We run survey crews who identify shipwrecks and other sonar targets in large freshwater lakes. We need a small tethered underwater inspection vehicle that a crew can put over the side of a boat by hand.

1. Twelve vehicles a year.
2. At most 1,100 mm long, 550 wide and 560 high over everything fixed to it, including the tether's grip.
3. At most 55 kg in air, carried by two people in thick gloves.
4. Rated for 150 m in fresh water from near freezing to 25 °C, and proved at 1.5 times that pressure.
5. It uses our tether: 9 mm thick, with one twisted pair of 0.5 mm² cores. Crews will haul on it, so allow for a snatch of 850 N.
6. It holds its place in a current of 0.5 m/s, and works for two hours on a charge.
7. It carries our scanning sonar (190 mm tall, body 80 across with a 78 mm clamping seat, head 90 across), which must see all round above the vehicle.
8. Lit colour video from straight up through ahead to straight down, and a view astern.
9. It grasps things up to 60 mm thick, lifts 1 kg (weighed in water), and keeps its hold if power fails.
10. Every drive stops within a second of the stop button or a lost link. Without power and empty-handed, it floats up.
11. Wrecks are hung with fishing line. A fouled main propeller must not break its drive.
12. A mid-priced product: field repair with hand tools matters more than the last saving. The builder is a small machine shop with two fitters, and there is no money for moulds or dies.

**Design reasoning**

**What the lake asks**

At 150 m the water presses with 1.5 MPa, so housings are worked out at the proof pressure of 2.25 MPa.

In 0.5 m/s of current, a frontal area of 0.21 m² drags with about 26 N (½ × 1000 × 0.5² × 0.21). The tether matters more: 150 m × 9 mm at a drag coefficient of 1.2 gives 202 N, of which the vehicle holds about half. The need is therefore about 127 N ahead.

**Choices that settle the layout**

| Question | Chosen | Rejected, and why |
|---|---|---|
| Power | Two 48 V, 18 Ah packs on board | Through the tether: 300 m of 0.5 mm² core is 10 ohm, so 48 V delivers at most 48²/(4 × 10.3) = 56 W |
| Hull | Open frame, separate housings, foam on top | One hull 300 across: at 120 MPa its two flat ends must be 23 mm thick and weigh 8.7 kg, and one leak drowns everything |
| Frame | 12 mm HDPE, which barely weighs anything in water; only the stern plate is aluminium | 4 mm aluminium of the same outline: about 5 kg in water, so some 6 litres more foam |
| Main drive | Dry gear motor with a magnetic coupling | Two flooded motors: about 160 N, a margin of 1.3 against 1.7, and nothing that slips |
| Grip | Screw and toggle | A ball screw runs back under load and needs a brake |

**Floating upright**

The float is a slab, 690 × 450 × 65 mm, with a lower float of 154 × 200 × 57 mm glued under it, in the deck's aft window. After the cut-outs about 18.4 litres remain; at 150 kg/m³ each litre lifts 0.85 kg, so they carry 15.6 kg. The lower float's share of 1.5 kg makes up for the aluminium stern plate, the tilt hangers' arms and the pockets of the float caps. The foam bears 3 MPa. The batteries lie at the bottom, which rights the vehicle without a drive for roll or pitch.

Four steel trim weights of 0.42 kg on the bow cradle set the last few newtons. Taking off three, and fitting shorter screws for the last, makes up for a planned 1 kg lift.

**Keeping the water out**

Both kinds of large housing are drawn tube with a 3 mm wall, 2 mm in the clamps' grooves. The battery tube, 97 across at mid-wall, buckles at 2E(t/D)³/(1−ν²) = 4.6 MPa even if endless. The electronics tube, 160 across, relies on its caps: with 249 mm between their spigots, the short-tube formula 2.42E(t/D)^2.5/[0.92(L/D − 0.45√(t/D))] gives 6 MPa.

The electronics cap is 12 mm thick over a 138 mm hollow. Simply supported, it sees 1.24 × 2.25 × (69/12)² = 92 MPa, doubled at its middle port to 184, against a yield of 240.

Each cap has two O-rings. The tubes' mouths are relieved past the screw holes, so the rings pass these free and then climb a ramp.

**Four propellers**

Two surge thrusters stand 300 mm apart and also steer. Each motor gives 1.7 N m at 2,200 rpm, for an estimated 108 N ahead. Eight-pole magnet rings drive through a titanium can, so no seal rubs on a turning shaft. They slip at 4.3 N m. The motor's 2.6 N m peak can't slip them, but the shock of its inertia can when line stops the blades suddenly. A slow jam stalls the motor, whose driver cuts back when hot. Ceramic thrust bearings run in water. The propellers are handed, so that their torques cancel.

Heave and sway use flooded outrunners of 0.85 N m with plain plastic bushes: cheaper, and enough for short pushes.

**Looking and gripping**

The bow camera and lamp share a tilting bar. Their 0.6 kg, 43 mm ahead of the axis, need 0.25 N m in air. With seal friction the estimate is 0.41, against the servo's rated 0.66 and 2 at stall.

The grabber motor turns an M8 bronze screw with 0.9 N m. Its lead angle is 3.2° and even greased threads have a friction angle above 5°, so it locks itself. The rod pushes with about 900 N in a dry thread and 1.5 kN at a friction of 0.10. A 12 mm stroke swings each jaw by 23°.

**Pieces, materials and processes at twelve a year**

| Pieces | Material | Process, and what it asks |
|---|---|---|
| Side plates, deck, cradles, battery and grabber straps | HDPE | Routed from 12 mm sheet; tabs, relieved corners, M6 barrel nuts |
| Stern plate | Aluminium 6061-T6, anodised | Milled from 12 mm plate; M6 barrel nuts in reamed holes |
| Float, lower float | PVC foam | Routed, the float from both sides; glued together, painted |
| Housings, caps, camera and lamp bodies | Aluminium 6061-T6, anodised | Turned; the seal faces of each end in one chucking |
| Coupling can | Titanium | Turned |
| Surge propellers | Stainless 316 | Investment cast from printed patterns, bore reamed |
| Surge nozzles | PA6 | Turned from cast tube |
| Flooded thrusters' nozzles, bases, propellers | ASA | Printed; no tools |
| Jaws; links | Stainless 316; phosphor bronze | Laser cut, holes reamed |
| Tray, thruster brackets | Aluminium 5052 | Laser cut, folded |
| Seal bush, tray ring, float caps | Acetal | Turned or routed |

Motors, servo, packs, sonar, bearings, connectors and converters are bought.

**Power, cables and the stop**

Each pack feeds the power board through an ideal diode, so neither charges the other. A contactor feeds the four thrusters; a relay feeds grabber, tilt and sonar. Both coils drop out when the pilot's signal ends, while cameras and lamps stay on. A 2.2 ohm resistor on a water-cooled cap burns the braking energy that the packs can't take back.

Sixteen keyed wet-mate connectors sit on the electronics caps. Thirteen clips hold the cables to the side plates and deck. Magnesium anodes protect the battery, electronics and drive housings, which the plastic frame parts from one another; cameras, lamps and stern plate rely on their anodising.

**Building it and opening it again**

Housings and thrusters are closed on the bench. Sonar, electronics, heave thruster and tilt unit hang from the deck; the batteries and grabber are strapped into the cradles. The side plates close the frame, and the float goes on last with four bolts.

Packs charge through their own sockets. A pack also draws out forward through the 106 mm opening in the bow cradle while its tube stays strapped in. The electronics tray comes out through a side plate's window.

**Check against the brief**

- **1, volume:** met in method; no piece needs a permanent mould or die.
- **2, size:** met at 972 × 483 × 497 mm against 1,100 × 550 × 560, from jaw tips to tether grip and over screw heads and sonar.
- **3, mass:** estimated at 44.7 kg against 55; to be weighed. Four slots, 120 × 38 mm, take gloved hands.
- **4, depth:** not shown yet, as the buckling sums leave out the clamps' grooves. With 2 mm all along, the electronics tube would buckle at 2.2 MPa, so the grooved tubes must be worked out before release, and the smaller housings and windows too. Then each housing is to be proved at 2.25 MPa, the plastic clamps' grip tested near freezing, and the heat of motors and electronics measured in water of 25 °C.
- **5, tether:** a modem sends video and commands over its one pair; the link is to be tried over the full length. The anchor sees 49 MPa when 850 N pulls straight astern (425 N × 16.5 mm over 144 mm³). The stern plate, spanning between the sides alone, would reach 30 MPa across the stern camera's holes. HDPE yields at about 25, so the plate is 12 mm aluminium 6061-T6, which yields at 240. That adds 1.4 kg, so 1.6 litres of foam, which hang below the float, as a thicker float would lift its bolts into the sonar's view. This and an upward haul are to be tested.
- **6, current and endurance:** about 216 N against 127 with the bow to the current. Missed beam-on, where about 140 N meets at most 80 N of sway thrust, so the pilot must turn into the current. Will the buyer accept that? A second sway thruster has a clear way out only in the first one's jet, where the two would give about 127 N (80 × 2^⅔), still too little. At roughly 500 W, 80% of 1,728 Wh lasts 2.8 hours. Both to be tested.
- **7, sonar:** met. The transducer starts 7 mm above the float. With their caps on top of the foam, the float bolts would stand 13 high and shade its lowest 6 mm in four directions; the caps sit 8 mm deep in it, so the bolts stand 5 high.
- **8, view:** met, but for straight down. There the grabber hides about two fifths of the picture, on its port side, and as it lies between lamp and camera, it shades much of the rest. A lamp on the camera's side must be added; the model has none yet. The buyer must also be asked whether the three fifths of the picture that stay clear will do. The bow camera tilts ±90°, and its lens takes in 66 × 40° in air, so 48 × 30° in water. Its axis lies 51 mm ahead of the frame, on arms of the tilt hangers. Straight down, the picture's rear edge passes 67 mm behind the axis at the trim weights' screw heads (5 mm in the window, then 232 × tan 14.9°), and these start 69 mm behind it. Half a degree of tilt uses up those 2 mm, so the lower limit must be set by the picture. With the axis 74 mm further aft, cradle and weights would hide the rear half. Straight up, the bezel stands 20 mm ahead of the float, and the picture clears float and sonar. A fixed camera looks astern. The bow camera reaches 132 mm ahead of the frame, almost as far as the jaws, so a knock against the boat is to be tested.
- **9, grasp:** met on paper. The tips open to 73 mm, and the two teeth of each jaw leave 63 mm between their inner ends. So a 60 mm round passes them and lies in the jaws' hollow, where the tips close to 47 mm in front of it. Four teeth a jaw would leave only 53 mm and hold it by the outer ones, with each jaw 19° out of parallel; that needs a friction of tan 19° = 0.34, more than smooth wet metal gives. The grip and the 1 kg lift are to be tested. The thread holds without power.
- **10, stop and rise:** the stop time is to be tested. The rise is missed as long as the tether's weight in water is unknown: trimmed to 5 N of lift, the vehicle keeps only about 2 N after the squeeze at 150 m, less that weight. The tether must be weighed in water, and the lower float deepened until the lift beats it. There is room for 30 mm more, which lifts 7.7 N; whether that is enough is to be checked. The model below doesn't have this yet, which holds up its release, and the rise without power is then to be tested too. With 1 kg in its jaws and all weights on, it sinks without power.
- **11, fouling:** to be tested with line. A sudden jam slips the surge couplings; a slow one stalls the motor. Until they slip, the gearbox bears 4.3 N m, against the motor's peak of 2.6: its maker must confirm that, or the magnet rings must be shortened. Heave and sway have no such slip.
- **12, cost:** not costed; the price of a vehicle has still to be worked out. Housings open with hand tools.

One more point is open: the heave and sway jets cross below the heave thruster, so each loses thrust when both run. The loss must be measured, and the buyer asked whether using them in turn will do.

design.py (build123d, millimetres) builds the pieces and their assembly, and ends with product, the parts list, where each made piece names the folder of its shop programs. Its other words: bodies: what moves as one, the first standing still; joins: how the copies of a body hold; joints: a tree, each at 0 in the pose drawn; stops: copies that meet at the end of a range; loops: pins that close a linkage; couples: gears, screws, belts and cables; cables: drawn only; order: each copy with the way it comes from, and how far; show: about six seconds of the product at work; yearly: how many are made in a year; spec: the ratings, loads, sizes and flows of such a product; drives: what moves each axis; tools: tool points with their payload; balances: it walks, flies, swims or balances. Part 1 of 4:

FILE: design.py
"""Tethered inspection ROV: x aft, y to starboard, z up, skids on z = 0."""
import math
from collections import defaultdict

from build123d import *


# ---- Screws, ports and seals
PITCH = {3: 0.5, 4: 0.7, 5: 0.8, 6: 1, 8: 1.25}
CLEAR = {3: 3.4, 4: 4.5, 5: 5.5, 6: 6.6, 8: 9}
SINK = 2.24  # head of an ISO 10642 screw, in diameters
WASHER_T = 1.6
PORT, PORT_PITCH = 12, 1.5  # M12 x 1.5 of connectors, penetrators and plugs
GROOVE_W = {1.5: 2, 2: 2.65, 3: 4.15}  # ISO 3601 radial grooves, by cord
SQUEEZE = 0.2
PLAY = 0.1  # off a spigot's diameter
EDGE, LEAD = 0.5, 1  # broken edge; lead-in for seals and spigots
DOWEL_D, DOWEL_L = 3, 8  # clocks a motor mount or the grabber
RELIEF_PLAY, RELIEF_PAST, RAMP_L, RIM = 0.4, 3, 2, 0.3  # a housing's mouth is wider than its seals until past the screw holes
ANODE_D, SMALL_ANODE_D, ANODE_H, ANODE_SEAT = 22, 16, 12, 4  # the plastic frame parts the battery, electronics and drive housings, so each has its own anode on a bare seat
WALL_TAP = 7.2  # blind threads in a pressure wall

# ---- Float: closed-cell PVC foam of 150 kg/m3 that bears 3 MPa, twice the pressure at the rated depth
DEPTH = 150  # rated, in m: the controller ends a descent there by the Depth sensor; float and housings are proved at 1.5 times its pressure
FLOAT_L, FLOAT_W = 690, 450
TOP, FLOAT_T = 440, 65
FLOAT_R, FLOAT_EDGE = 8, 3
NOTCH_W, NOTCH_L = 170, 65
RELIEF_W, RELIEF_L = 150, 12  # room for the anchor's nuts
OPENING_D = 110
SONAR_X, SONAR_SLOT = -210, 104
RECESS_X, RECESS_L, RECESS_W = (-200, 220), 140, 35  # finger room behind the carrying slots
RECESS_H = 58
BOLTS = [(x, y) for x in (-280, 280) for y in (-146, 146)]
CAP_D, CAP_H, CAP_RIM, CAP_SEAT_D, CAP_SEAT = 60, 10, 5, 18, 7
CAP_SINK = 8  # the caps lie so deep in the foam, which keeps the bolts out of the sonar's view
LOWER_X, LOWER_L, LOWER_W, LOWER_T = 203, 154, 200, 57  # lower float, in the deck's aft window: carries what the stern plate weighs
SLEEVE_D = 20
NUT_POCKET_D, NUT_POCKET_H = 24, 20
INSERT_D, INSERT_L, INSERT_FLANGE, INSERT_T = 12, 11, 22, 1.5

# ---- Frame
PLATE = 12
INSIDE = FLOAT_W / 2 + 1  # inner face of a side plate
BOW, STERN = -FLOAT_L / 2, FLOAT_L / 2 + 1  # STERN: inner face of the stern plate
SIDE_END = STERN + PLATE + 6
DECK_TOP = TOP - FLOAT_T
DECK_Z = DECK_TOP - PLATE
SKID_R, CORNER_R, WINDOW_R = 45, 6, 25
BONE_R, MORTISE_PLAY, TAB_LEAD = 3.5, 0.4, 2  # cutter reliefs and lead-in at tabs and mortises
BARREL_D, BARREL_HOLE, BARREL_IN, EDGE_HOLE_L = 10, 9.9, 20, 32  # barrel nuts, pressed in flush with their slots along the screw
HAND_L, HAND_H = 120, 38  # carrying slots for a gloved hand
HAND_Z = TOP - RECESS_H + HAND_H / 2
SIDE_WINDOWS = [(-318, -92, 92, 340), (92, 216, 92, 140), (238, 326, 50, 340), (-55, 70, 50, 122), (-55, 70, 152, 280)]  # the last one passes the sway jet
DECK_WINDOWS = [(122, 290, -110, 110), (-140, -80, -80, 80)] + [(x0, x1, s * y0, s * y1) for x0, x1, y0, y1 in ((122, 250, 132, 196), (-35, 65, 90, 192), (-240, -65, 138, 192)) for s in (-1, 1)]
DECK_SCREW_X, DECK_SCREW_Y, DECK_TAB = (-320, -100, 100, 320), (-170, -50, 50, 170), 80
STERN_Z, STERN_SCREW_Z = 292, (312, TOP - 20)
CRADLE_X, CRADLE_FOOT, CRADLE_SCREW_Z, CRADLE_TAB_Z, CRADLE_TAB = (-295, -205, 145), 5, 20, 50, 28
SEAT_ARC = 55  # a battery's seat flares from this angle on, so that its tube slides out aft when lifted by 4
BOW_OPENING = 106  # a battery's front cap and pack draw out forward through the bow cradle
SPLIT, STRAP_BAND, STRAP_EAR, STRAP_SEAT, STRAP_FILLET = 2, 12, 14, 9, 4.5  # split clamps: the split is left for taking up creep
WAIST, WAIST_PLAY = 2, 0.4  # what a clamp holds is so much thinner there, between two shoulders
CLAMP_T = 20
WEIGHT_L, WEIGHT_W, WEIGHT_T, WEIGHT_PITCH, WEIGHT_Z = 180, 30, 10, 120, 22  # trim weights, between the two batteries
WEIGHTS = 2  # on each face of the bow cradle, for about 5 N of lift in fresh water, of which the squeeze at the rated depth takes 3
ANCHOR_L, ANCHOR_H, ANCHOR_T, ANCHOR_PITCH, ANCHOR_Z = 76, 24, 6, 52, TOP - 22
LUG_W, LUG_L, LUG_EYE = 10, 30, 20
GRIP_D, GRIP_FROM, GRIP_TO, JAW_T = 12, 52, 112, 3  # tether grip, measured from its pin
TETHER_D = 9
BATTERY_LEAD_D = 8
HOLDER_WALL, HOLDER_W, HOLDER_FOOT, HOLDER_EAR, PILOT = 1.2, 10, 2.4, 6, 2.3  # cable clips on tapping screws
UPPER_CLIP_X, UPPER_CLIP_Z, LOWER_CLIP_X, LOWER_CLIP_Z = (-45, 186), 349, 30, 137  # on the side plates
DECK_CLIP_X, DECK_CLIP_Y, HEAVE_CLIP = (155, 245), 126, (-9, 74)  # under the deck

# ---- Pressure housings
LID_T, LID_WALL, LID_SPIGOT, LID_CORD = 8, 12, 28, 3  # end caps
LID_SCREW_Z, LID_GROOVE_Z = -5, (-13, -21)
LID_SCREW_ANGLES = (90, 200, 340)  # uneven, so that a cap fits one way only
PRY_D, PRY_H, PRY_DEPTH, PRY_ANGLE = 32, 3, 7, 45  # two notches for levering a cap out
BATTERY_D, BATTERY_ID, BATTERY_LAND, BATTERY_L, BATTERY_HOLLOW = 100, 94, 95, 480, 78
BATTERY_X, BATTERY_Y, KEEL_Z, BATTERY_PORT_R = -30, 135, 77, 20
BATTERY_SEAT, BATTERY_SEAT_Z = BATTERY_D - WAIST, CRADLE_X[2] - BATTERY_X
PEG_R, PEG_L, PEG_SEAT = 25, 40, 6  # keeps the pack from turning
CELL_D, CELL_L, PACK_LAYERS, PACK_D, PACK_END = 18.5, 66, 6, 93, 6  # 18650 cells
PAD_D, PAD_ID, PAD_T = 92, 76, 6
POD_D, POD_ID, POD_LAND, POD_L, POD_HOLLOW = 160, 154, 155, 305, 138  # electronics housing
POD_X, POD_Z, POD_PORT_R, POD_PORTS = -150, 215, 50, 8
POD_SEAT, ANODE_R = POD_D - WAIST, 25
POD_SADDLE_Y, POD_SADDLE_W, POD_SADDLE_LOW, POD_SADDLE_TAB, POD_SADDLE_PITCH = 110, 140, 40, 50, 110
U_ROD, U_THREAD, U_PROUD = 6, 25, 16
U_R = (POD_SEAT + U_ROD) / 2
U_SPRINGS, U_SPRING_H, U_SPRING_T = 5, 0.8, 0.7  # discs in series under each nut, pressed by 1 in all: 590 N, and 400 N after cold and creep have taken 0.35
TRAY_T, TRAY_W, TRAY_L, TRAY_Y, TRAY_FOOT, TRAY_R = 2, 130, 244, -8, -25, 2
TRAY_NECK, TRAY_TAB_Y, TRAY_SCREWS = 60, -36, [(-18, -28), (18, -28)]
TRAY_WINDOW = (100, 20)
RING_D, RING_W, RING_T, RING_Z = POD_ID - 0.8, 140, 12, -109  # carries the tray's far end, and is all that slides over the seal land
RING_GATE, RING_DRAIN_D, RING_SCREW_Y = 58, 8, -19
POD_FLOOR = POD_L / 2 + LID_T - LID_WALL
BOARD_W, BOARD_L, BOARD_T, BOARD_AT, BOARD_INSET, STANDOFF_H, STANDOFF_HOLE = 108, 100, 1.6, 68, 5, 8, 4.2
BOARD_HOLES = [(sx * (BOARD_W / 2 - BOARD_INSET), sy * (BOARD_L / 2 - BOARD_INSET)) for sx in (-1, 1) for sy in (-1, 1)]
# Units under the tray: across, along, width, length, height
UNITS = {"Computer": (-30, 68, 56, 85, 18), "Tether modem": (-30, -70, 40, 64, 16), "Contactor": (28, -76, 36, 52, 32),
         "Converter 24 V": (28, 91, 37, 46, 13), "Converter 12 V": (28, 40, 37, 46, 13)}
UNIT_INSET = 5
BRAKE_L, BRAKE_W, BRAKE_H, BRAKE_FOOT, BRAKE_LUG = 50, 15, 15, 2, 10  # brake resistor
BRAKE_Y, BRAKE_PITCH = 22, (39.7, 21.4)  # on the starboard cap, which the water cools; the hole pattern of a 50 W housed resistor
SOCKET_L, PLUG_L, PORT_STUB, GLAND_L, CABLE_D = 18, 36, 14, 14, 6  # connectors and penetrators
# Each service has a connector of its own, with a second key at its own angle to the first: socket, plug, shell, angle, cable, contacts
CONNECTORS = {"pack": ("Battery socket", "Battery plug", 17, 165, BATTERY_LEAD_D, "2 contacts of 40 A"),
              "battery": ("Battery inlet", "Battery coupler", 17, 165, BATTERY_LEAD_D, "2 contacts of 40 A"),
              "thruster": ("Bulkhead socket", "Cable plug", 15, 45, CABLE_D, "6 contacts of 10 A"),
              "lamp": ("Lamp socket", "Lamp plug", 15, 75, CABLE_D, "2 contacts of 5 A"),
              "camera": ("Camera socket", "Camera plug", 15, 105, CABLE_D, "4 contacts of 5 A"),
              "grabber": ("Grabber socket", "Grabber plug", 15, 135, CABLE_D, "6 contacts of 5 A"),
              "servo": ("Servo socket", "Servo plug", 15, 210, CABLE_D, "3 contacts of 5 A"),
              "sonar": ("Sonar socket", "Sonar plug", 15, 240, CABLE_D, "4 contacts of 5 A"),
              "tether": ("Tether socket", "Tether plug", 15, 270, TETHER_D, "2 contacts of 5 A"),
              "isolator": ("Isolator socket", "Isolating plug", 15, 300, 0, "2 contacts of 10 A")}
KEY_W, KEY_H, KEY_Z = 2, 1, 7
INLETS = ("battery",)  # the live half is always female: only where the current comes from the cable has the bulkhead the pins
POLE_D, POLE_L, POLE_R = 3, 7.5, 5.6  # contacts at both ends of a battery's lead

# ---- Sonar
SONAR_D, SONAR_HEAD_D, SONAR_HEAD_H, SONAR_PROUD = 80, 90, 70, 57
SONAR_L, SONAR_OUTLET_Z, SONAR_WAIST = 190, 23, 78
SONAR_Z = TOP + SONAR_PROUD - SONAR_L
COLLAR_DEPTH, COLLAR_SCREWS = 58, [(-32, -46), (32, -46)]

# ---- Surge thruster, along its axis from the housing's mouth
SURGE_X, SURGE_Y, THRUST_Z, SURGE_SADDLE_X, SADDLE_PITCH = 250, 150, 215, 185, 30
SADDLE_L, SADDLE_T, SADDLE_EDGE, SADDLE_IN = 94, 16, 3, 35  # a strut that lies edge-on to the stream
BAND_W, BAND_T, BAND_R, BAND_FLAT, BAND_EAR, BAND_BOLT_R, BAND_PITCH = 60, 3, 3, 4, 55, 46, 36  # its two straps
BAND_NIP = 0.8  # their free ears spring shut over this gap before they yield, and so keep the straps tight
SURGE_D, SURGE_L, SURGE_NOSE, SURGE_WALL, SURGE_LAND, SURGE_ANODE_R = 64, 140, 6, 12, 58, 18
SURGE_SPIGOT, SURGE_SCREW_Z, SURGE_GROOVE_Z, SURGE_MOUNT_T = 22, -5, (-12, -17.5), 6
MOTOR_D, MOTOR_L, MOTOR_PILOT, MOTOR_PCD, MOTOR_SHAFT, MOTOR_SHAFT_L, MOTOR_FLAT = 52, 92, 26, 38, 10, 26, 9
SURGE_ROOM = MOTOR_D + 0.2  # the motor slides in on heat paste, and its losses go through the wall into the water
SURGE_SEAT, SURGE_SEAT_Z = SURGE_D - WAIST, SURGE_SADDLE_X - SURGE_X
MOTOR_Z, SURGE_DOWEL_R = -SURGE_SPIGOT - SURGE_MOUNT_T, 23
CAN_FLANGE, CAN_D, CAN_ID, CAN_FLOOR, CAN_END, STEM_D, STEM_END = 4, 38, 35.4, 68, 80, 10, 122
MAGNET_Z, MAGNET_L, INNER_MAGNET, OUTER_MAGNET = 17, 50, (24, 34), (39, 51)  # they slip at 4.3 N m, 1.6 times the motor's peak
ROTOR_Z, ROTOR_D, ROTOR_SCREW_Z = -19, 28, -11
TIP_BEARING, WAVE_H = (8, 12.5, 22, 7), 1.2  # bearing 608: bore, inner ring, outside, width
THRUST_BEARING = (10, 24, 9)  # bearing 51100
HUB_Z, HUB_D, HUB_STEP, HUB_SEAT_D, HUB_BACK, HUB_END, HUB_PCD, RINSE_PCD = 11, 58, 70, 50, 98, 104, 38, 36
HUB_BOSS_D = THRUST_BEARING[1] + 1  # the propeller draws off over the astern bearing, which stays preloaded
PROP_D, PROP_PITCH, PROP_BLADE_Z, PROP_BLADE_T, PROP_WEB = 120, 120, (73, 99), 3, 4
STOP_WASHER_T, DISC_H, DISC_T, CLIP_D, CLIP_T = 2, 0.95, 0.5, 8, 1  # DIN 6799 8 on the stem
ASTERN_Z = HUB_END + 1 + THRUST_BEARING[2]  # far face of the bearing that takes the thrust astern
CLIP_Z = ASTERN_Z + STOP_WASHER_T + DISC_H
COVER_D, COVER_FLANGE_D, COVER_FLANGE_T, COVER_FLOOR, COVER_END, BLEED_D = 30, 48, 4, 123, 134, 2.5  # tail cap over that bearing
SPIDER_T, SPIDER_ARM, SPIDER_PAD, SPIDER_PCD, SPIDER_RING = 6, 6, 12, 51, 66
DUCT_D, DUCT_L, DUCT_GAP, DUCT_MOUTH, DUCT_TAIL, DUCT_PCD = 148, 100, 0.8, 126, 130, 136
DUCT_Z = CAN_FLANGE + SPIDER_T

# ---- Flooded thruster, along its axis from the nozzle's inlet
NOZZLE_ID, NOZZLE_D, NOZZLE_L, NOZZLE_MOUTH, NOZZLE_TAIL = 102, 126, 66, 113, 114
PAD_X, PAD_W, PAD_Z, PAD_PITCH = 68, 38, 24, 24  # mounting pad with four inserts
POD_HUB_D, BASE_Z, BASE_WEB_Z, BASE_WALL = 52, (-11, 7), (-4, 0), 3
ARM_R, ARM_W, ARM_Z, ARM_T = 57, 10, (3, 17), 6
STATOR_ID, STATOR_D, STATOR_Z, STATOR_L, TUBE_END = 12, 36, 10, 20, 33
TUBE_PILOT, TUBE_FLANGE_D, TUBE_FLANGE_T, TUBE_PCD = 12, 29, 4.5, 23
BELL_ID, BELL_D, BELL_Z, BELL_FLOOR, BELL_END, BELL_PCD = 37, 44, 9, 34.1, 40, 24
SHAFT_D, COLLAR_D, COLLAR_L = 6, 15, 7
COLLAR_Z = BASE_WEB_Z[0] - 1.1 - COLLAR_L
SCREW_D, SCREW_PITCH, SCREW_BLADE_Z, SCREW_BLADE_T, SCREW_WEB = 100, 85, (20, 41), 3, 3  # its propeller
ESC_L, NOSE_L, NOSE_SCREW_R, NOSE_SEAT = 16, 34, 18, 8
TAIL_Z, TAIL_L, STRUT_Z, STRUT_T = 48, 44, (48, NOZZLE_L), 3
BRACKET_T, BRACKET_W, BRACKET_FOOT, BRACKET_BOLT_X, BRACKET_BOLT_Y, BRACKET_GAP = 4, 50, 40, 96, 14, 26

# ---- Cameras, lamps and tilt
CAMERA = (58, 62, 30)  # body: diameter, length, wire room
LAMP = (48, 48, 14)
EYE_WALL, EYE_STEP, EYE_SCREW_R, EYE_THREAD_L = 12, 22, 18, 10
GLASS_T, GLASS_SPIGOT, BEZEL_LIP = 7, 8, 4
CAMERA_SCREW_R, LED_SCREW_R, LED_BOARD_D = 19, 12.5, 34
CAMERA_OPENING, LAMP_OPENING = 42, 38  # of the bezels
REFLECTOR_Z, REFLECTOR_FOOT, REFLECTOR_MOUTH = 4, 20, 27  # over the board's seat
STERN_LAMP_Y, EYE_Z, BOW_CAMERA_Y, BOW_LAMP_Y, GLAND_HOLE = 95, 326, 52, -44, 22
TILT_X, BAR_T, BAR_H, BAR_L, TILT_SHAFT_D, BAR_SOCKET, BAR_SCREW_IN = -396, 16, 50, 178, 10, 18, 9  # so far forward that the camera sees past the trim weights
HANGER_T, HANGER_X, HANGER_LOW, HANGER_SCREW_X = 10, (-22, 40), 34, (64, 102)
HANGER_ARM_X, HANGER_ARM_H = 114, 24  # its arm reaches aft under the deck
HANGER_Y = BAR_L / 2 + 1.1
TILT_D, TILT_LAND, TILT_FLANGE, TILT_SPIGOT, TILT_CAN_L, TILT_WALL, TILT_ANODE_R = 68, 60, 6, 16, 76, 12, 20
LINER_D, LINER_ID, LINER_FLANGE_D, LINER_FLANGE_T = 18, 10.2, 22, 3  # acetal seal bush, so that the shaft meets no aluminium
LINER_SEAL_Z, TILT_SEAL_Z = -7, (-12, -17)  # its O-rings: one in the head's bore, two on the shaft
TILT_SCREW_Z, TILT_GROOVE_Z, TILT_BOLTS = -4, -11, [(-12, -22), (-12, 22), (-30, 0)]
SERVO_L, SERVO_W, SERVO_EARS, SERVO_EAR_T, SERVO_UP, SERVO_DOWN, SERVO_AX = 40.4, 20, 54.5, 2.5, 10, 26.7, 10.1  # standard-size servo
SERVO_HOLES = [(x - SERVO_AX, y) for x in (-24.75, 24.75) for y in (-5, 5)]
SPLINE_D, SPLINE_TEETH, SPLINE_Z, SERVO_POST = 5.9, 25, (11.6, 15.4), 12  # 25T servo spline
SERVO_Z = -TILT_FLANGE - TILT_SPIGOT - SERVO_POST - SERVO_EAR_T

# ---- Grabber, forward from the gear motor's face
GRAB_X, GRAB_D, GRAB_LAND, GRAB_ROOM, GRAB_REAR, GRAB_WALL = -221, 50, 42, 38, -120, 10
GRAB_SEAT, GRAB_SEAT_Z = GRAB_D - WAIST, [GRAB_X - x for x in CRADLE_X[:2]]
GEAR_D, GEAR_L, GEAR_PILOT, GEAR_PCD, GEAR_SHAFT, GEAR_SHAFT_L, GEAR_FLAT = 36, 100, 22, 28, 8, 20, 7  # 36 mm planetary gear motor with its encoder
MOUNT_L, MOUNT_SEAT, MOUNT_BORE, GRAB_SET_Z, GRAB_DOWEL_R = 24, 6, 17, 12, 17
LEAD_BEARING = (12, 17.1, 28, 8)  # bearing 6001
LEAD_HUB_D, LEAD_HUB_Z, LEAD_D, LEAD_SHOULDER, LEAD_END = 16, 4, 8, 36, 62
GRAB_MOUTH, GRAB_SCREW_Z, GRAB_GROOVE_Z = 50, 45, (31, 37)
NOSE_END, TONGUE_Z, TONGUE_T, ROD_SEAL_Z, CHEEK_SCREWS = 112, 88, 22, (72, 80), [(-16, 99), (16, 99)]
ROD_D, ROD_THREAD_L, ROD_FLAT_L = 12, 28, 19
ROD_BUSH_D, ROD_BUSH_L, ROD_BUSH_Z, ROD_BORE = 14, 15, (51, 85), 12.2  # the rod runs in a plastic bush on each side of its seals, clear of the nose
WIPER_D, WIPER_H, WIPER_Z = 18, 5, ROD_BUSH_Z[1] + ROD_BUSH_L
GRAB_ANODE_Z, GRAB_FLAT_W, GRAB_FLAT_DEPTH = 59, 20, 1.5  # the anode's seat
FINGER_T, LINK_T, LINK_L, LINK_R, PIN_D, PIN_L, CHEEK_T, CHEEK_W = 8, 3, 26, 6, 6, 20, 4, 60
PIVOT_D, PIVOT_THREAD, PIVOT_THREAD_L, PIVOT_HEAD_D, PIVOT_HEAD_H, PIVOT_KEY = 8, 6, 11, 13, 5.5, 4  # shoulder screw ISO 7379
JAW_BUSH_D, JAW_BUSH_L, JAW_BOSS_R = 10, 20, 10  # the bush reaches through both spacers and loads its screw close to the cheeks
JAW_SPACER_D, JAW_SPACER_BORE, CHEEK_RIM = 14, JAW_BUSH_D + 0.2, 1.5 * PIVOT_D
LINK_PLAY = 0.2  # between the layers of jaw and links
JAW_PLAY = 0.6  # end room of a jaw between its spacers: it takes up the scatter of the plate as rolled
PIVOT, LEVER, LEVER_SHUT, FINGER_L, JAW_DRAWN = (16, 170), 28, 15, 90, 8
JAW_LIMIT, JAW_SWING = 23, 25  # where the controller ends the opening, and where the rod would meet its stop


def toggle(opened):
    """Knuckle pin (across, along) and crosshead pin (along) with the jaws opened by so many degrees each."""
    lever = math.radians(LEVER_SHUT - opened)
    across, along = PIVOT[0] + LEVER * math.sin(lever), PIVOT[1] - LEVER * math.cos(lever)
    return (across, along), along - math.sqrt(LINK_L ** 2 - across ** 2)


KNUCKLE, CROSSHEAD = toggle(JAW_DRAWN)
STROKE = (toggle(JAW_SWING)[1] - CROSSHEAD, toggle(0)[1] - CROSSHEAD)
ROD_L = round(toggle(JAW_SWING)[1] - LEAD_SHOULDER, 1)  # from its heel to the crosshead pin

X, Y, Z = Vector(1, 0, 0), Vector(0, 1, 0), Vector(0, 0, 1)
UP, DOWN = (Align.CENTER, Align.CENTER, Align.MIN), (Align.CENTER, Align.CENTER, Align.MAX)


# ---- Features that many pieces share
def axis(origin, way=Z, across=None):
    """A place whose z axis points along way."""
    return Location(Plane(origin, x_dir=across or (Y if abs(Vector(way).X) > 0.9 else X), z_dir=way))


def polar(radius, angle):
    return radius * math.cos(math.radians(angle)), radius * math.sin(math.radians(angle))


def circle_of(radius, count, z=0, start=0, way=Z):
    return [axis((*polar(radius, start + k * 360 / count), z), way) for k in range(count)]


def radial(radius, count, z, start=0):
    """Places round a cylinder, pointing outward."""
    return [axis((*polar(radius, a), z), (*polar(1, a), 0), Z) for a in (start + k * 360 / count for k in range(count))]


def half(*corners):
    """Half section of a turned piece from corners (diameter, z) or (diameter, z, chamfer)."""
    spots = [Vector(c[0] / 2, c[1]) for c in corners]
    points = []
    for k, corner in enumerate(corners):
        beside = (spots[k - 1], spots[(k + 1) % len(spots)])
        points += [spots[k] + (other - spots[k]).normalized() * corner[2] for other in beside] if len(corner) > 2 else [spots[k]]
    with BuildSketch(Plane.XZ) as section:
        with BuildLine():
            Polyline(points, close=True)
        make_face()
    return section.sketch


def ring(inner, outer, z0, z1):
    return half((inner, z0), (outer, z0), (outer, z1), (inner, z1))


def drilled(places, d, depth):
    with Locations(*places):
        Cylinder(d / 2, depth, align=DOWN, mode=Mode.SUBTRACT)


def tapped(places, m, depth):
    """Blind thread, drilled three pitches deeper."""
    drilled(places, m, depth)
    drilled(places, m - PITCH[m], depth + 3 * PITCH[m])


def sunk(places, m, depth):
    """Clearance hole for a countersunk screw."""
    drilled(places, CLEAR[m], depth)
    with Locations(*[place * Pos(0, 0, EDGE) for place in places]):
        Cone(m / 2, SINK * m / 2 + EDGE, (SINK - 1) * m / 2 + EDGE, align=DOWN, mode=Mode.SUBTRACT)


def groove_d(bore, cord):
    return round(bore - 2 * cord * (1 - SQUEEZE), 1)


def seal_grooves(bore, cord, *heights):
    for z in heights:
        revolve(ring(groove_d(bore, cord), bore + 1, z - GROOVE_W[cord] / 2, z + GROOVE_W[cord] / 2), Axis.Z, mode=Mode.SUBTRACT)


def shaft_grooves(shaft, cord, *heights):
    """For O-rings that stand still round a shaft or rod."""
    for z in heights:
        revolve(ring(shaft, shaft + 2 * cord * (1 - SQUEEZE), z - GROOVE_W[cord] / 2, z + GROOVE_W[cord] / 2), Axis.Z, mode=Mode.SUBTRACT)


def relief_d(land, cord):
    return round(land + 2 * cord * SQUEEZE + RELIEF_PLAY, 1)


def relieved(land, cord, screw_z, mouth=0, side=1):
    """Corners of a housing's bore from its mouth inward: the seals pass the screw holes free, then climb a ramp onto the land."""
    wide, foot = relief_d(land, cord), screw_z - RELIEF_PAST
    return [(wide, mouth, RIM), (wide, side * foot), (land, side * (foot - RAMP_L))]


def neck_d(land, cord):
    return relief_d(land, cord) - 2 * PLAY


def neck(land, cord, screw_z, mouth=0):
    """Corners of the step on a spigot that fills that relief and takes the screws."""
    foot = screw_z - RELIEF_PAST + RIM
    return [(neck_d(land, cord), mouth), (neck_d(land, cord), foot), (land - PLAY, foot - RAMP_L)]


def waist(d, width, z):
    """Seat of a clamp."""
    revolve(ring(d, d + 2 * WAIST, z - (width + WAIST_PLAY) / 2, z + (width + WAIST_PLAY) / 2), Axis.Z, mode=Mode.SUBTRACT)


def window(x0, x1, y0, y1):
    with Locations(((x0 + x1) / 2, (y0 + y1) / 2)):
        RectangleRounded(abs(x1 - x0), abs(y1 - y0), min(WINDOW_R, abs(x1 - x0) / 2 - 2, abs(y1 - y0) / 2 - 2), mode=Mode.SUBTRACT)


def mortise(x, y, length, angle=0):
    """Slot for a plate's tab, its corners relieved for the cutter."""
    with Locations(Location((x, y), angle)):
        Rectangle(length + MORTISE_PLAY, PLATE + MORTISE_PLAY, mode=Mode.SUBTRACT)
        with GridLocations(length + MORTISE_PLAY - 2 * BONE_R, PLATE + MORTISE_PLAY, 2, 2):
            Circle(BONE_R, mode=Mode.SUBTRACT)


def tab(x, y, length, angle=0):
    """Tab that stands out of an edge toward its own +y, its roots relieved for the cutter."""
    with Locations(Location((x, y), angle)):
        end = length / 2
        Polygon((end, 0), (end, PLATE - 2 * TAB_LEAD), (end - TAB_LEAD, PLATE), (TAB_LEAD - end, PLATE), (-end, PLATE - 2 * TAB_LEAD), (-end, 0), align=None)
        with GridLocations(length + 2 * BONE_R, 0, 2, 1):
            Circle(BONE_R, mode=Mode.SUBTRACT)


def barrel_of(mouth):
    """Top of the barrel nut's hole for a screw that enters a plate's edge at mouth."""
    spot = (mouth * Pos(0, 0, -BARREL_IN)).position
    return axis((spot.X, spot.Y, PLATE), Z, Plane(mouth).z_dir)


def barrel_joints(mouths, hole=BARREL_HOLE):
    drilled(mouths, CLEAR[6], EDGE_HOLE_L)
    drilled([barrel_of(mouth) for mouth in mouths], hole, PLATE)


def on_face(points, z):
    return [Pos(x, y, z) for x, y in points]


def near(vertices, *points):
    return [vertices.sort_by_distance((*point, 0))[0] for point in points]


# ---- Float
U_HOLES = [(POD_X + sx * U_R, sy * POD_SADDLE_Y) for sy in (-1, 1) for sx in (-1, 1)]


def make_float():
    with BuildPart() as foam:
        with BuildSketch() as plan:
            Rectangle(FLOAT_L, FLOAT_W)
            with Locations((BOW, 0)):
                Rectangle(2 * NOTCH_L, NOTCH_W, mode=Mode.SUBTRACT)
                Rectangle(2 * (SONAR_X - BOW), SONAR_SLOT, mode=Mode.SUBTRACT)
            fillet(plan.vertices().filter_by(lambda v: abs(v.X - SONAR_X) > 1), FLOAT_R)
            with Locations((SONAR_X, 0)):
                Circle(SONAR_SLOT / 2, mode=Mode.SUBTRACT)
            with Locations((FLOAT_L / 2, 0)):
                RectangleRounded(2 * RELIEF_L, RELIEF_W, FLOAT_R, mode=Mode.SUBTRACT)
            fillet(near(plan.vertices(), (FLOAT_L / 2, RELIEF_W / 2), (FLOAT_L / 2, -RELIEF_W / 2)), FLOAT_EDGE + EDGE)
            Circle(OPENING_D / 2, mode=Mode.SUBTRACT)
        extrude(amount=FLOAT_T)
        fillet(foam.edges().group_by(Axis.Z)[-1], FLOAT_EDGE)
        with BuildSketch(Plane.XY.offset(FLOAT_T)):
            with Locations(*[(x, side * FLOAT_W / 2) for x in RECESS_X for side in (-1, 1)]):
                RectangleRounded(RECESS_L, 2 * RECESS_W, FLOAT_R)
        extrude(amount=-RECESS_H, mode=Mode.SUBTRACT)
        drilled(on_face(BOLTS, FLOAT_T), SLEEVE_D + 0.5, FLOAT_T)
        drilled(on_face(BOLTS, FLOAT_T), CAP_D + 1, CAP_SINK)
        drilled([axis((x, y, 0), -Z) for x, y in U_HOLES], NUT_POCKET_D, NUT_POCKET_H)
    return foam.part


def make_lower_float():
    with BuildPart() as foam:
        with BuildSketch():
            RectangleRounded(LOWER_L, LOWER_W, FLOAT_R)
        extrude(amount=LOWER_T)
    return foam.part


def make_float_cap():
    with BuildPart() as cap:
        revolve(half((CLEAR[8], 0), (CAP_D, 0, EDGE), (CAP_D, CAP_H), (CAP_SEAT_D, CAP_H, EDGE), (CAP_SEAT_D, CAP_SEAT), (CLEAR[8], CAP_SEAT)), Axis.Z)
        fillet(cap.edges().group_by(Axis.Z)[-1].sort_by(SortBy.LENGTH)[-1], CAP_RIM)
    return cap.part


def make_crush_sleeve():
    with BuildPart() as sleeve:
        revolve(half((CLEAR[8], 0), (SLEEVE_D, 0, LEAD), (SLEEVE_D, FLOAT_T - CAP_SINK, LEAD), (CLEAR[8], FLOAT_T - CAP_SINK)), Axis.Z)
    return sleeve.part


# ---- Frame
def strap_span(d):
    """From a split clamp's middle to each of its screws."""
    return d / 2 + STRAP_BAND + STRAP_SEAT


FRAME_SCREWS = [(x, DECK_Z + PLATE / 2) for x in DECK_SCREW_X] + [(STERN + PLATE / 2, z) for z in STERN_SCREW_Z] + [(x, CRADLE_SCREW_Z) for x in CRADLE_X]
SADDLE_SCREWS = [(SURGE_SADDLE_X + k * SADDLE_PITCH, THRUST_Z) for k in (-1, 0, 1)]
SWAY_BOLTS = [(s * BRACKET_BOLT_Y, THRUST_Z + BRACKET_BOLT_X) for s in (-1, 1)]
SIDE_CLIPS = [(x, UPPER_CLIP_Z) for x in UPPER_CLIP_X] + [(s * LOWER_CLIP_X, LOWER_CLIP_Z) for s in (-1, 1)]
WEIGHT_SCREWS = [(s * WEIGHT_PITCH / 2, WEIGHT_Z) for s in (-1, 1)]


def make_side_plate():
    with BuildPart() as side:
        with BuildSketch() as outline:
            with Locations((BOW, 0)):
                Rectangle(SIDE_END - BOW, TOP, align=Align.MIN)
            fillet(outline.vertices().group_by(Axis.Y)[0], SKID_R)
            fillet(outline.vertices().group_by(Axis.Y)[-1], CORNER_R)
            for corners in SIDE_WINDOWS:
                window(*corners)
            with Locations((POD_X, POD_Z)):
                Circle(POD_D / 2 + 2, mode=Mode.SUBTRACT)  # the electronics caps and the tray draw out here
            with Locations(*[(x, HAND_Z) for x in RECESS_X]):
                SlotOverall(HAND_L, HAND_H, mode=Mode.SUBTRACT)
            mortise(0, DECK_Z + PLATE / 2, DECK_TAB)
            for x in CRADLE_X:
                mortise(x, CRADLE_TAB_Z, CRADLE_TAB, 90)
        extrude(amount=PLATE)
        drilled(on_face(FRAME_SCREWS + SADDLE_SCREWS + SWAY_BOLTS, PLATE), CLEAR[6], PLATE)
        drilled(on_face(SIDE_CLIPS, PLATE), PILOT, PLATE)
    return side.part


DECK_MOUTHS = [axis((x, s * INSIDE, PLATE / 2), s * Y) for s in (-1, 1) for x in DECK_SCREW_X] + [axis((STERN, y, PLATE / 2), X) for y in DECK_SCREW_Y]
HANGER_SCREWS = [(TILT_X + x, s * (HANGER_Y + HANGER_T / 2)) for s in (-1, 1) for x in HANGER_SCREW_X]
COLLAR_HOLES = [(SONAR_X - y, x) for x, y in COLLAR_SCREWS]
POD_SADDLE_SCREWS = [(POD_X + sx * POD_SADDLE_PITCH / 2, sy * POD_SADDLE_Y) for sy in (-1, 1) for sx in (-1, 1)]
HEAVE_BOLTS = [(BRACKET_BOLT_X, s * BRACKET_BOLT_Y) for s in (-1, 1)]


def make_deck():
    with BuildPart() as deck:
        with BuildSketch():
            with Locations((BOW, 0)):
                Rectangle(STERN - BOW, 2 * INSIDE, align=(Align.MIN, Align.CENTER))
                RectangleRounded(2 * NOTCH_L, NOTCH_W, FLOAT_R, mode=Mode.SUBTRACT)
            Circle(OPENING_D / 2, mode=Mode.SUBTRACT)
            with Locations((SONAR_X, 0)):
                Circle(SONAR_HEAD_D / 2 + 1, mode=Mode.SUBTRACT)
            for corners in DECK_WINDOWS:
                window(*corners)
            for side in (-1, 1):
                tab(0, side * INSIDE, DECK_TAB, 90 - 90 * side)
                mortise(POD_X, side * POD_SADDLE_Y, POD_SADDLE_TAB)
        extrude(amount=PLATE)
        barrel_joints(DECK_MOUTHS)
        drilled(on_face(BOLTS, PLATE), INSERT_D, PLATE)
        drilled(on_face(U_HOLES, PLATE), CLEAR[6], PLATE)
        drilled(on_face([HEAVE_CLIP] + [(x, s * DECK_CLIP_Y) for x in DECK_CLIP_X for s in (-1, 1)], PLATE), PILOT, PLATE)
        sunk(on_face(COLLAR_HOLES + HEAVE_BOLTS + POD_SADDLE_SCREWS, PLATE), 6, PLATE)
        sunk(on_face(HANGER_SCREWS, PLATE), 5, PLATE)
    return deck.part


STERN_MOUTHS = [axis((s * INSIDE, z, PLATE / 2), s * X) for s in (-1, 1) for z in STERN_SCREW_Z]
STERN_EYES = (-STERN_LAMP_Y, 0, STERN_LAMP_Y)
ANCHOR_BOLTS = [(s * ANCHOR_PITCH / 2, ANCHOR_Z) for s in (-1, 1)]


def make_stern_plate():
    with BuildPart() as plate:
        with BuildSketch():
            with Locations((0, STERN_Z)):
                Rectangle(2 * INSIDE, TOP - STERN_Z, align=(Align.CENTER, Align.MIN))
            with Locations(*[(y, EYE_Z) for y in STERN_EYES]):
                Circle(GLAND_HOLE / 2, mode=Mode.SUBTRACT)
        extrude(amount=PLATE)
        barrel_joints(STERN_MOUTHS, BARREL_D)  # reamed for a light press, since metal doesn't give
        drilled(on_face([(y, EYE_Z + s * EYE_SCREW_R) for y in STERN_EYES for s in (-1, 1)], PLATE), CLEAR[4], PLATE)
        drilled(on_face([(y, DECK_Z + PLATE / 2) for y in DECK_SCREW_Y] + ANCHOR_BOLTS, PLATE), CLEAR[6], PLATE)
    return plate.part


SEATS = ((-BATTERY_Y, BATTERY_SEAT), (0, GRAB_SEAT), (BATTERY_Y, BATTERY_SEAT))
CRADLE_MOUTHS = [axis((s * INSIDE, CRADLE_SCREW_Z, PLATE / 2), s * X) for s in (-1, 1)]
SEAT_MOUTHS = [[axis((y + s * strap_span(d), KEEL_Z - SPLIT / 2, PLATE / 2), Y) for s in (-1, 1)] for y, d in SEATS]


def cradle(opening, mouths):
    """opening: what is cut out for each battery; mouths: of the straps' screws."""
    with BuildPart() as plate:
        with BuildSketch():
            with Locations((0, CRADLE_FOOT)):
                Rectangle(2 * INSIDE, KEEL_Z - SPLIT / 2 - CRADLE_FOOT, align=(Align.CENTER, Align.MIN))
            with Locations((0, KEEL_Z)):
                Circle(GRAB_SEAT / 2, mode=Mode.SUBTRACT)
            with Locations((-BATTERY_Y, KEEL_Z), (BATTERY_Y, KEEL_Z)):
                add(opening, mode=Mode.SUBTRACT)
            for side in (-1, 1):
                tab(side * INSIDE, CRADLE_TAB_Z, CRADLE_TAB, -90 * side)
        extrude(amount=PLATE)
        barrel_joints(CRADLE_MOUTHS + mouths)
    return plate.part


def make_cradle():
    radius = BATTERY_SEAT / 2
    (x, y), rim = polar(radius, SEAT_ARC - 90), radius / math.sin(math.radians(SEAT_ARC))
    with BuildSketch() as seat:
        with BuildLine():
            ThreePointArc((-x, y), (0, -radius), (x, y))
            Polyline((x, y), (rim, 0), (-rim, 0), (-x, y))
        make_face()
    return cradle(seat.sketch, sum(SEAT_MOUTHS, []))


def make_bow_cradle():
    """Carries the grabber and the trim weights, and passes the batteries free."""
    blank = cradle(Circle(BOW_OPENING / 2), SEAT_MOUTHS[1])
    with BuildPart() as plate:
        add(blank)
        drilled(on_face(WEIGHT_SCREWS, PLATE), CLEAR[6], PLATE)
        drilled([axis((0, KEEL_Z - GRAB_SEAT / 2 + 1, PLATE / 2), Y)], DOWEL_D + 0.2, DOWEL_L)  # for the grabber's dowel
    return plate.part


def strap_screws(d, thickness, y=STRAP_EAR):
    return [axis((s * strap_span(d), y, thickness / 2), Y) for s in (-1, 1)]


def strap(d, thickness):
    """The loose half of a split clamp."""
    outer, end = d / 2 + STRAP_BAND, strap_span(d) + STRAP_SEAT
    with BuildPart() as band:
        with BuildSketch() as outline:
            Circle(outer)
            Rectangle(2 * end, 2 * STRAP_EAR)
            with Locations((0, SPLIT / 2)):
                Rectangle(2 * end, outer, align=(Align.CENTER, Align.MIN), mode=Mode.INTERSECT)
            fillet(near(outline.vertices(), (-outer, STRAP_EAR), (outer, STRAP_EAR)), STRAP_FILLET)
            fillet(near(outline.vertices(), (-end, STRAP_EAR), (end, STRAP_EAR)), 2)
            Circle(d / 2, mode=Mode.SUBTRACT)
        extrude(amount=thickness)
        drilled(strap_screws(d, thickness), CLEAR[6], STRAP_EAR)
    return band.part


def make_battery_strap():
    return strap(BATTERY_SEAT, PLATE)


def make_grabber_strap():
    return strap(GRAB_SEAT, PLATE)


def band_ear(height):
    """For an ear of the surge strap that lies so far over the axis: the angle of its bend, and the length of its flat."""
    reach = SURGE_SEAT / 2 + BAND_T + BAND_R
    leaves = math.asin((height + BAND_T + BAND_R) / math.hypot(reach, BAND_FLAT)) + math.atan(BAND_FLAT / reach)
    return 90 - math.degrees(leaves), BAND_EAR - reach * math.cos(leaves) - BAND_FLAT * math.sin(leaves)


BAND_EARS = band_ear(SADDLE_T / 2), band_ear(BAND_NIP / 2)  # on the saddle, and at the split
BAND_BOLTS = [[axis((x, y + BAND_T, s * BAND_PITCH / 2), Y) for s in (-1, 1)] for x, y in ((BAND_BOLT_R, SADDLE_T / 2), (-BAND_BOLT_R, BAND_NIP / 2))]


def make_surge_strap():
    """One half of the clamp, about the thruster's axis; the saddle lies toward +x."""
    (first, outer), (last, inner) = BAND_EARS
    with BuildPart() as band:
        with BuildSketch():
            with BuildLine():
                run = PolarLine((BAND_EAR, (SADDLE_T + BAND_T) / 2), outer, 180)
                for radius, angle, flat in ((BAND_R, -first, BAND_FLAT), (SURGE_SEAT / 2, first + last, BAND_FLAT), (BAND_R, -last, inner)):
                    bend = JernArc(run @ 1, run % 1, radius + BAND_T / 2, angle)
                    run = Line(bend @ 1, bend @ 1 + (bend % 1) * flat)
            trace(line_width=BAND_T)
        extrude(amount=BAND_W / 2, both=True)
        drilled(sum(BAND_BOLTS, []), CLEAR[5], BAND_T)
    return band.part


def make_sonar_strap():
    return strap(SONAR_WAIST, CLAMP_T)


def saddle_outline(d, depth, foot):
    """The fixed half of a split clamp."""
    end = strap_span(d) + STRAP_SEAT
    with BuildSketch() as outline:
        Polygon((end, -SPLIT / 2), (-end, -SPLIT / 2), (-end, -EDGE_HOLE_L), (-foot, -depth), (foot, -depth), (end, -EDGE_HOLE_L), align=None)
        fillet(outline.vertices().filter_by(lambda v: v.Y < -SPLIT), CORNER_R)
        Circle(d / 2, mode=Mode.SUBTRACT)
    return outline.sketch


SADDLE_H = INSIDE - SURGE_Y - SADDLE_IN


def make_surge_saddle():
    """Along x, its foot on z = 0; both edges are tapered, since the stream runs both ways."""
    flat, tip = BAND_W / 2 + CORNER_R, SADDLE_L / 2
    with BuildPart() as saddle:
        with BuildSketch() as section:
            Polygon(*[(s * x, s * y) for s in (1, -1) for x, y in ((flat, -SADDLE_T / 2), (tip, -SADDLE_EDGE), (tip, SADDLE_EDGE), (flat, SADDLE_T / 2))], align=None)
            fillet(section.vertices().filter_by(lambda v: abs(v.X) < tip - 1), 3 * CORNER_R)
            fillet(section.vertices().filter_by(lambda v: abs(v.X) > tip - 1), SADDLE_EDGE)
        extrude(amount=SADDLE_H)
        tapped([axis((x - SURGE_SADDLE_X, 0, 0), -Z) for x, _ in SADDLE_SCREWS], 6, 21)
        drilled([axis((s * BAND_PITCH / 2, SADDLE_T / 2, SADDLE_H + SADDLE_IN - BAND_BOLT_R), Y) for s in (-1, 1)], CLEAR[5], SADDLE_T)
    return saddle.part


def make_sonar_collar():
    with BuildPart() as collar:
        extrude(saddle_outline(SONAR_WAIST, COLLAR_DEPTH, SONAR_D / 2 + 6), amount=CLAMP_T, dir=Z)
        tapped(strap_screws(SONAR_WAIST, CLAMP_T, -SPLIT / 2), 6, 18)
        drilled(on_face(COLLAR_SCREWS, CLAMP_T), 6, CLAMP_T)
    return collar.part


POD_SADDLE_MOUTHS = [axis((s * POD_SADDLE_PITCH / 2, DECK_Z - POD_Z, PLATE / 2), Y) for s in (-1, 1)]


def make_housing_saddle():
    top = DECK_Z - POD_Z
    with BuildPart() as saddle:
        with BuildSketch():
            with Locations((0, POD_SADDLE_LOW)):
                Rectangle(POD_SADDLE_W + 2 * CORNER_R, top - POD_SADDLE_LOW, align=(Align.CENTER, Align.MIN))
            Circle(POD_SEAT / 2, mode=Mode.SUBTRACT)
            window(1.5 * PLATE - POD_SADDLE_PITCH / 2, POD_SADDLE_PITCH / 2 - 1.5 * PLATE, POD_D / 2 + PLATE, top - 1.5 * PLATE)  # cable way
            tab(0, top, POD_SADDLE_TAB)
        extrude(amount=PLATE)
        barrel_joints(POD_SADDLE_MOUTHS)
    return saddle.part


U_LEG = DECK_TOP + U_PROUD - POD_Z


def make_u_bolt():
    with BuildPart() as bolt:
        with BuildLine() as path:
            Line((-U_R, U_LEG), (-U_R, 0))
            ThreePointArc((-U_R, 0), (0, -U_R), (U_R, 0))
            Line((U_R, 0), (U_R, U_LEG))
        with BuildSketch(Plane((-U_R, U_LEG, 0), z_dir=Y)):
            Circle(U_ROD / 2)
        sweep(path=path.line)
    return bolt.part


def make_trim_weight():
    with BuildPart() as weight:
        with BuildSketch():
            RectangleRounded(WEIGHT_L, WEIGHT_W, CORNER_R)
        extrude(amount=WEIGHT_T)
        drilled([Pos(s * WEIGHT_PITCH / 2, 0, WEIGHT_T) for s in (-1, 1)], CLEAR[6], WEIGHT_T)
    return weight.part


def make_tether_anchor():
    with BuildPart() as anchor:
        with BuildSketch() as outline:
            Rectangle(ANCHOR_L, ANCHOR_T, align=(Align.CENTER, Align.MIN))
            Rectangle(LUG_W, LUG_L, align=(Align.CENTER, Align.MIN))
            fillet(near(outline.vertices(), (-LUG_W / 2, ANCHOR_T), (LUG_W / 2, ANCHOR_T)), STRAP_FILLET)
            fillet(near(outline.vertices(), *[(s * x, y) for x, y in ((ANCHOR_L / 2, ANCHOR_T), (LUG_W / 2, LUG_L)) for s in (-1, 1)]), 3)
        extrude(amount=ANCHOR_H)
        drilled([axis((s * ANCHOR_PITCH / 2, ANCHOR_T, ANCHOR_H / 2), Y) for s in (-1, 1)], CLEAR[6], ANCHOR_T)
        drilled([axis((LUG_W / 2, LUG_EYE, ANCHOR_H / 2), X)], CLEAR[6], LUG_W)
    return anchor.part


# ---- Pressure housings
def lid_screws(d, z):
    return [radial(d / 2, 1, z, angle)[0] for angle in LID_SCREW_ANGLES]


def pry_notches(outer):
    return circle_of(outer / 2 - PRY_DEPTH + PRY_D / 2, 2, -EDGE, PRY_ANGLE)


def pressure_tube(outer, inner, land, length):
    end, step = length / 2, length / 2 - LID_SPIGOT - 2
    low, high = (relieved(land, LID_CORD, end + LID_SCREW_Z, side * end, side) for side in (-1, 1))
    with BuildPart() as tube:
        revolve(half((outer, -end, RIM), (outer, end, RIM), *high, (land, step), (inner, step - 1), (inner, 1 - step), (land, -step), *low[::-1]), Axis.Z)
        for side in (-1, 1):
            drilled(lid_screws(outer, side * (end + LID_SCREW_Z)), CLEAR[3], outer - land)
    return tube.part


def end_cap(outer, land, hollow, ports):
    spigot, floor = land - PLAY, LID_T - LID_WALL
    with BuildPart() as cap:
        revolve(half((0, LID_T), (outer, LID_T, 1.5), (outer, 0, RIM), *neck(land, LID_CORD, LID_SCREW_Z), (spigot, -LID_SPIGOT, LEAD), (hollow, -LID_SPIGOT, EDGE), (hollow, floor, 5), (0, floor)), Axis.Z)
        seal_grooves(land, LID_CORD, *LID_GROOVE_Z)
        tapped(lid_screws(neck_d(land, LID_CORD), LID_SCREW_Z), 3, 7)
        drilled(ports, PORT, LID_WALL)
        with Locations(*pry_notches(outer)):
            Cylinder(PRY_D / 2, PRY_H, align=UP, mode=Mode.SUBTRACT)
    return cap.part


BATTERY_PORTS = circle_of(BATTERY_PORT_R, 2, LID_T, 90)
POD_PORTS_AT = circle_of(POD_PORT_R, POD_PORTS, LID_T, 180 / POD_PORTS)
MIDDLE_PORT = Pos(0, 0, LID_T)
POD_ANODE, BATTERY_ANODE = Pos(0, ANODE_R, LID_T), Pos(0, -ANODE_R, LID_T)
BRAKE_AT = axis((0, BRAKE_Y, LID_T - LID_WALL), -Z)

BRAKE_HOLES = [(s * BRAKE_PITCH[0] / 2, s * BRAKE_PITCH[1] / 2) for s in (-1, 1)]


def make_battery_tube():
    with BuildPart() as tube:
        add(pressure_tube(BATTERY_D, BATTERY_ID, BATTERY_LAND, BATTERY_L))
        for side in (-1, 1):
            waist(BATTERY_SEAT, PLATE, side * BATTERY_SEAT_Z)
    return tube.part


def make_battery_front_cap():
    return end_cap(BATTERY_D, BATTERY_LAND, BATTERY_HOLLOW, BATTERY_PORTS)


def make_battery_rear_cap():
    with BuildPart() as cap:
        add(end_cap(BATTERY_D, BATTERY_LAND, BATTERY_HOLLOW, [MIDDLE_PORT]))
        drilled([axis((0, PEG_R, LID_T - LID_WALL), -Z)], PIN_D, PEG_SEAT)
        tapped([BATTERY_ANODE], 4, WALL_TAP)
    return cap.part


def make_battery_pad():
    with BuildPart() as pad:
        with BuildSketch():
            Circle(PAD_D / 2)
            Circle(PAD_ID / 2, mode=Mode.SUBTRACT)
        extrude(amount=PAD_T)
    return pad.part


def make_electronics_tube():
    with BuildPart() as tube:
        add(pressure_tube(POD_D, POD_ID, POD_LAND, POD_L))
        for side in (-1, 1):
            waist(POD_SEAT, PLATE, side * POD_SADDLE_Y)
    return tube.part


def make_electronics_cap():
    with BuildPart() as cap:
        add(end_cap(POD_D, POD_LAND, POD_HOLLOW, POD_PORTS_AT + [MIDDLE_PORT]))
        tapped([axis((x, y, LID_T - LID_WALL), -Z) for x, y in TRAY_SCREWS], 4, WALL_TAP)
        tapped([BRAKE_AT * hole for hole in on_face(BRAKE_HOLES, 0)], 3, WALL_TAP)
        tapped([POD_ANODE], 4, WALL_TAP)
    return cap.part


def unit_screws(name):
    across, along, _, length, _ = UNITS[name]
    return [(across, along + s * (length / 2 - UNIT_INSET)) for s in (-1, 1)]


STANDOFFS = [(x, side * BOARD_AT + y) for side in (-1, 1) for x, y in BOARD_HOLES]
RING_AT = axis((0, 0, RING_Z), -Z, -X)


def ring_screws(width):
    """In the tray ring's coordinates, so far apart, pointing outward."""
    return [axis((s * width / 2, RING_SCREW_Y, RING_T / 2), s * X) for s in (-1, 1)]


def make_tray():
    """Drawn in the housing: the web lies under y = TRAY_Y, the tab bears on the starboard cap."""
    def angle(at, foot, start):
        with BuildSketch() as section:
            Polygon((start, TRAY_Y), (start, TRAY_Y - TRAY_T), (at - TRAY_T, TRAY_Y - TRAY_T), (at - TRAY_T, foot), (at, foot), (at, TRAY_Y), align=None)
            fillet(near(section.vertices(), (at, TRAY_Y)), TRAY_R + TRAY_T)
            fillet(near(section.vertices(), (at - TRAY_T, TRAY_Y - TRAY_T)), TRAY_R)
        return section.sketch

    web = Plane((0, TRAY_Y, 0), x_dir=X, z_dir=-Y)
    with BuildPart() as tray:
        extrude(angle(TRAY_W / 2, TRAY_FOOT, 0), amount=TRAY_L / 2, both=True)
        mirror(about=Plane.YZ)
        extrude(Plane((0, 0, 0), x_dir=Z, z_dir=-X) * angle(POD_FLOOR, TRAY_TAB_Y, TRAY_L / 2), amount=TRAY_NECK / 2, both=True)
        with BuildSketch(web):
            SlotOverall(*TRAY_WINDOW)
            with Locations(*STANDOFFS):
                Circle(STANDOFF_HOLE / 2)
            with Locations(*[spot for name in UNITS for spot in unit_screws(name)]):
                Circle(CLEAR[3] / 2)
        extrude(amount=TRAY_T, mode=Mode.SUBTRACT)
        drilled(on_face(TRAY_SCREWS, POD_FLOOR), CLEAR[4], TRAY_T)
        drilled([RING_AT * screw for screw in ring_screws(TRAY_W)], STANDOFF_HOLE, TRAY_T)
    return tray.part


def make_tray_ring():
    """Its chamfered face leads into the tube; the notch at its foot lets a leak through to the probe."""
    with BuildPart() as runner:
        with BuildSketch():
            Circle(RING_D / 2)
            Rectangle(RING_W, RING_D + 1, mode=Mode.INTERSECT)
            with Locations((0, -RING_D / 2)):
                Circle(RING_DRAIN_D / 2, mode=Mode.SUBTRACT)
            Circle(TRAY_W / 2 - LEAD, mode=Mode.SUBTRACT)
            RectangleRounded(TRAY_W, RING_GATE, BONE_R, mode=Mode.SUBTRACT)
        extrude(amount=RING_T)
        chamfer(runner.faces().sort_by(Axis.Z)[-1].outer_wire().edges(), LEAD)
        drilled(ring_screws(RING_W), CLEAR[3], (RING_W - TRAY_W) / 2)
    return runner.part


def bare_board():
    with BuildPart() as board:
        with BuildSketch():
            RectangleRounded(BOARD_W, BOARD_L, 3)
            with Locations(*BOARD_HOLES):
                Circle(1.6, mode=Mode.SUBTRACT)
        extrude(amount=BOARD_T)
    return board.part


def make_power_board():
    return bare_board()


def make_control_board():
    return bare_board()


# ---- Surge thruster
SURGE_ANODE, COVER_ANODE = axis((SURGE_ANODE_R, 0, -SURGE_L), -Z), Pos(0, 0, COVER_END)


def make_surge_housing():
    with BuildPart() as housing:
        revolve(half((PORT, -SURGE_L), (SURGE_D, -SURGE_L), (SURGE_D, 0, EDGE), *relieved(SURGE_LAND, 2, SURGE_SCREW_Z), (SURGE_LAND, MOTOR_Z), (SURGE_ROOM, MOTOR_Z, LEAD),
                     (SURGE_ROOM, SURGE_WALL - SURGE_L, 4), (PORT, SURGE_WALL - SURGE_L)), Axis.Z)
        fillet(housing.edges().group_by(Axis.Z)[0].sort_by(SortBy.LENGTH)[-1], SURGE_NOSE)
        waist(SURGE_SEAT, BAND_W, SURGE_SEAT_Z)
        sunk(radial(SURGE_D / 2, 3, SURGE_SCREW_Z, 60), 3, SURGE_D - SURGE_LAND)
        tapped([SURGE_ANODE], 4, WALL_TAP)
    return housing.part


def make_motor_plate():
    with BuildPart() as plate:
        revolve(half((MOTOR_PILOT + PLAY, 0, EDGE), (SURGE_LAND - PLAY, 0, EDGE), (SURGE_LAND - PLAY, SURGE_MOUNT_T, EDGE), (MOTOR_PILOT + PLAY, SURGE_MOUNT_T, EDGE)), Axis.Z)
        sunk(circle_of(MOTOR_PCD / 2, 4, SURGE_MOUNT_T, 45), 4, SURGE_MOUNT_T)
        drilled([Pos(SURGE_DOWEL_R, 0, SURGE_MOUNT_T)], DOWEL_D, SURGE_MOUNT_T)
    return plate.part


def make_coupling_can():
    spigot, seat = SURGE_LAND - PLAY, CAN_FLOOR + TIP_BEARING[3] + WAVE_H
    with BuildPart() as can:
        revolve(half((CAN_ID, -SURGE_SPIGOT, LEAD), (spigot, -SURGE_SPIGOT, LEAD), *neck(SURGE_LAND, 2, SURGE_SCREW_Z)[::-1], (SURGE_D, 0, EDGE), (SURGE_D, CAN_FLANGE, EDGE), (CAN_D, CAN_FLANGE),
                     (CAN_D, CAN_END, LEAD), (STEM_D - 0.03, CAN_END), (STEM_D - 0.03, STEM_END, EDGE), (0, STEM_END), (0, seat + 1), (TIP_BEARING[2] - 4.5, seat + 1),
                     (TIP_BEARING[2] - 4.5, seat), (TIP_BEARING[2] + 0.03, seat), (TIP_BEARING[2] + 0.03, CAN_FLOOR, EDGE), (CAN_ID, CAN_FLOOR)), Axis.Z)
        seal_grooves(SURGE_LAND, 2, *SURGE_GROOVE_Z)
        revolve(ring(CLIP_D, STEM_D + 1, CLIP_Z - 0.05, CLIP_Z + CLIP_T), Axis.Z, mode=Mode.SUBTRACT)
        tapped(radial(neck_d(SURGE_LAND, 2) / 2, 3, SURGE_SCREW_Z, 60), 3, 6.5)
        tapped(circle_of(SPIDER_PCD / 2, 3, CAN_FLANGE), 4, 7.5)
        drilled([axis((SURGE_DOWEL_R, 0, -SURGE_SPIGOT), -Z)], DOWEL_D + 0.1, DOWEL_L / 2 + 1)
    return can.part


def make_magnet_rotor():
    tip, shoulder, hole = TIP_BEARING[0], TIP_BEARING[1] - 1, MOTOR_Z + MOTOR_SHAFT_L + 2
    seat, end = INNER_MAGNET[0] - PLAY, MAGNET_Z + MAGNET_L
    with BuildPart() as rotor:
        revolve(half((MOTOR_SHAFT + 0.02, ROTOR_Z, EDGE), (ROTOR_D, ROTOR_Z, EDGE), (ROTOR_D, MAGNET_Z), (seat, MAGNET_Z), (seat, end, EDGE), (shoulder, end), (shoulder, CAN_FLOOR),
                     (tip, CAN_FLOOR), (tip, CAN_FLOOR + TIP_BEARING[3], EDGE), (0, CAN_FLOOR + TIP_BEARING[3]), (0, hole), (MOTOR_SHAFT + 0.02, hole)), Axis.Z)
        drilled(radial(ROTOR_D / 2, 1, ROTOR_SCREW_Z), 5, ROTOR_D / 2)
    return rotor.part


def make_magnet_hub():
    pocket, end, floor = OUTER_MAGNET[1] + PLAY, MAGNET_Z + MAGNET_L, CAN_END + THRUST_BEARING[2]
    with BuildPart() as hub:
        revolve(half((pocket, HUB_Z, EDGE), (HUB_D, HUB_Z, LEAD), (HUB_D, HUB_STEP), (HUB_SEAT_D, HUB_STEP), (HUB_SEAT_D, HUB_BACK, LEAD), (HUB_BOSS_D - PLAY, HUB_BACK),
                     (HUB_BOSS_D - PLAY, HUB_END, EDGE), (STEM_D + 2, HUB_END, EDGE), (STEM_D + 2, floor), (THRUST_BEARING[1], floor), (THRUST_BEARING[1], CAN_END + 3, EDGE),
                     (CAN_D + 2, CAN_END + 3), (CAN_D + 2, end), (pocket, end)), Axis.Z)
        tapped(circle_of(HUB_PCD / 2, 3, HUB_BACK), 4, 9.5)
        drilled(circle_of(RINSE_PCD / 2, 3, HUB_BACK, 60), CLEAR[3], HUB_BACK - CAN_END - 3)  # water passes the bearings, and rinses silt out
    return hub.part
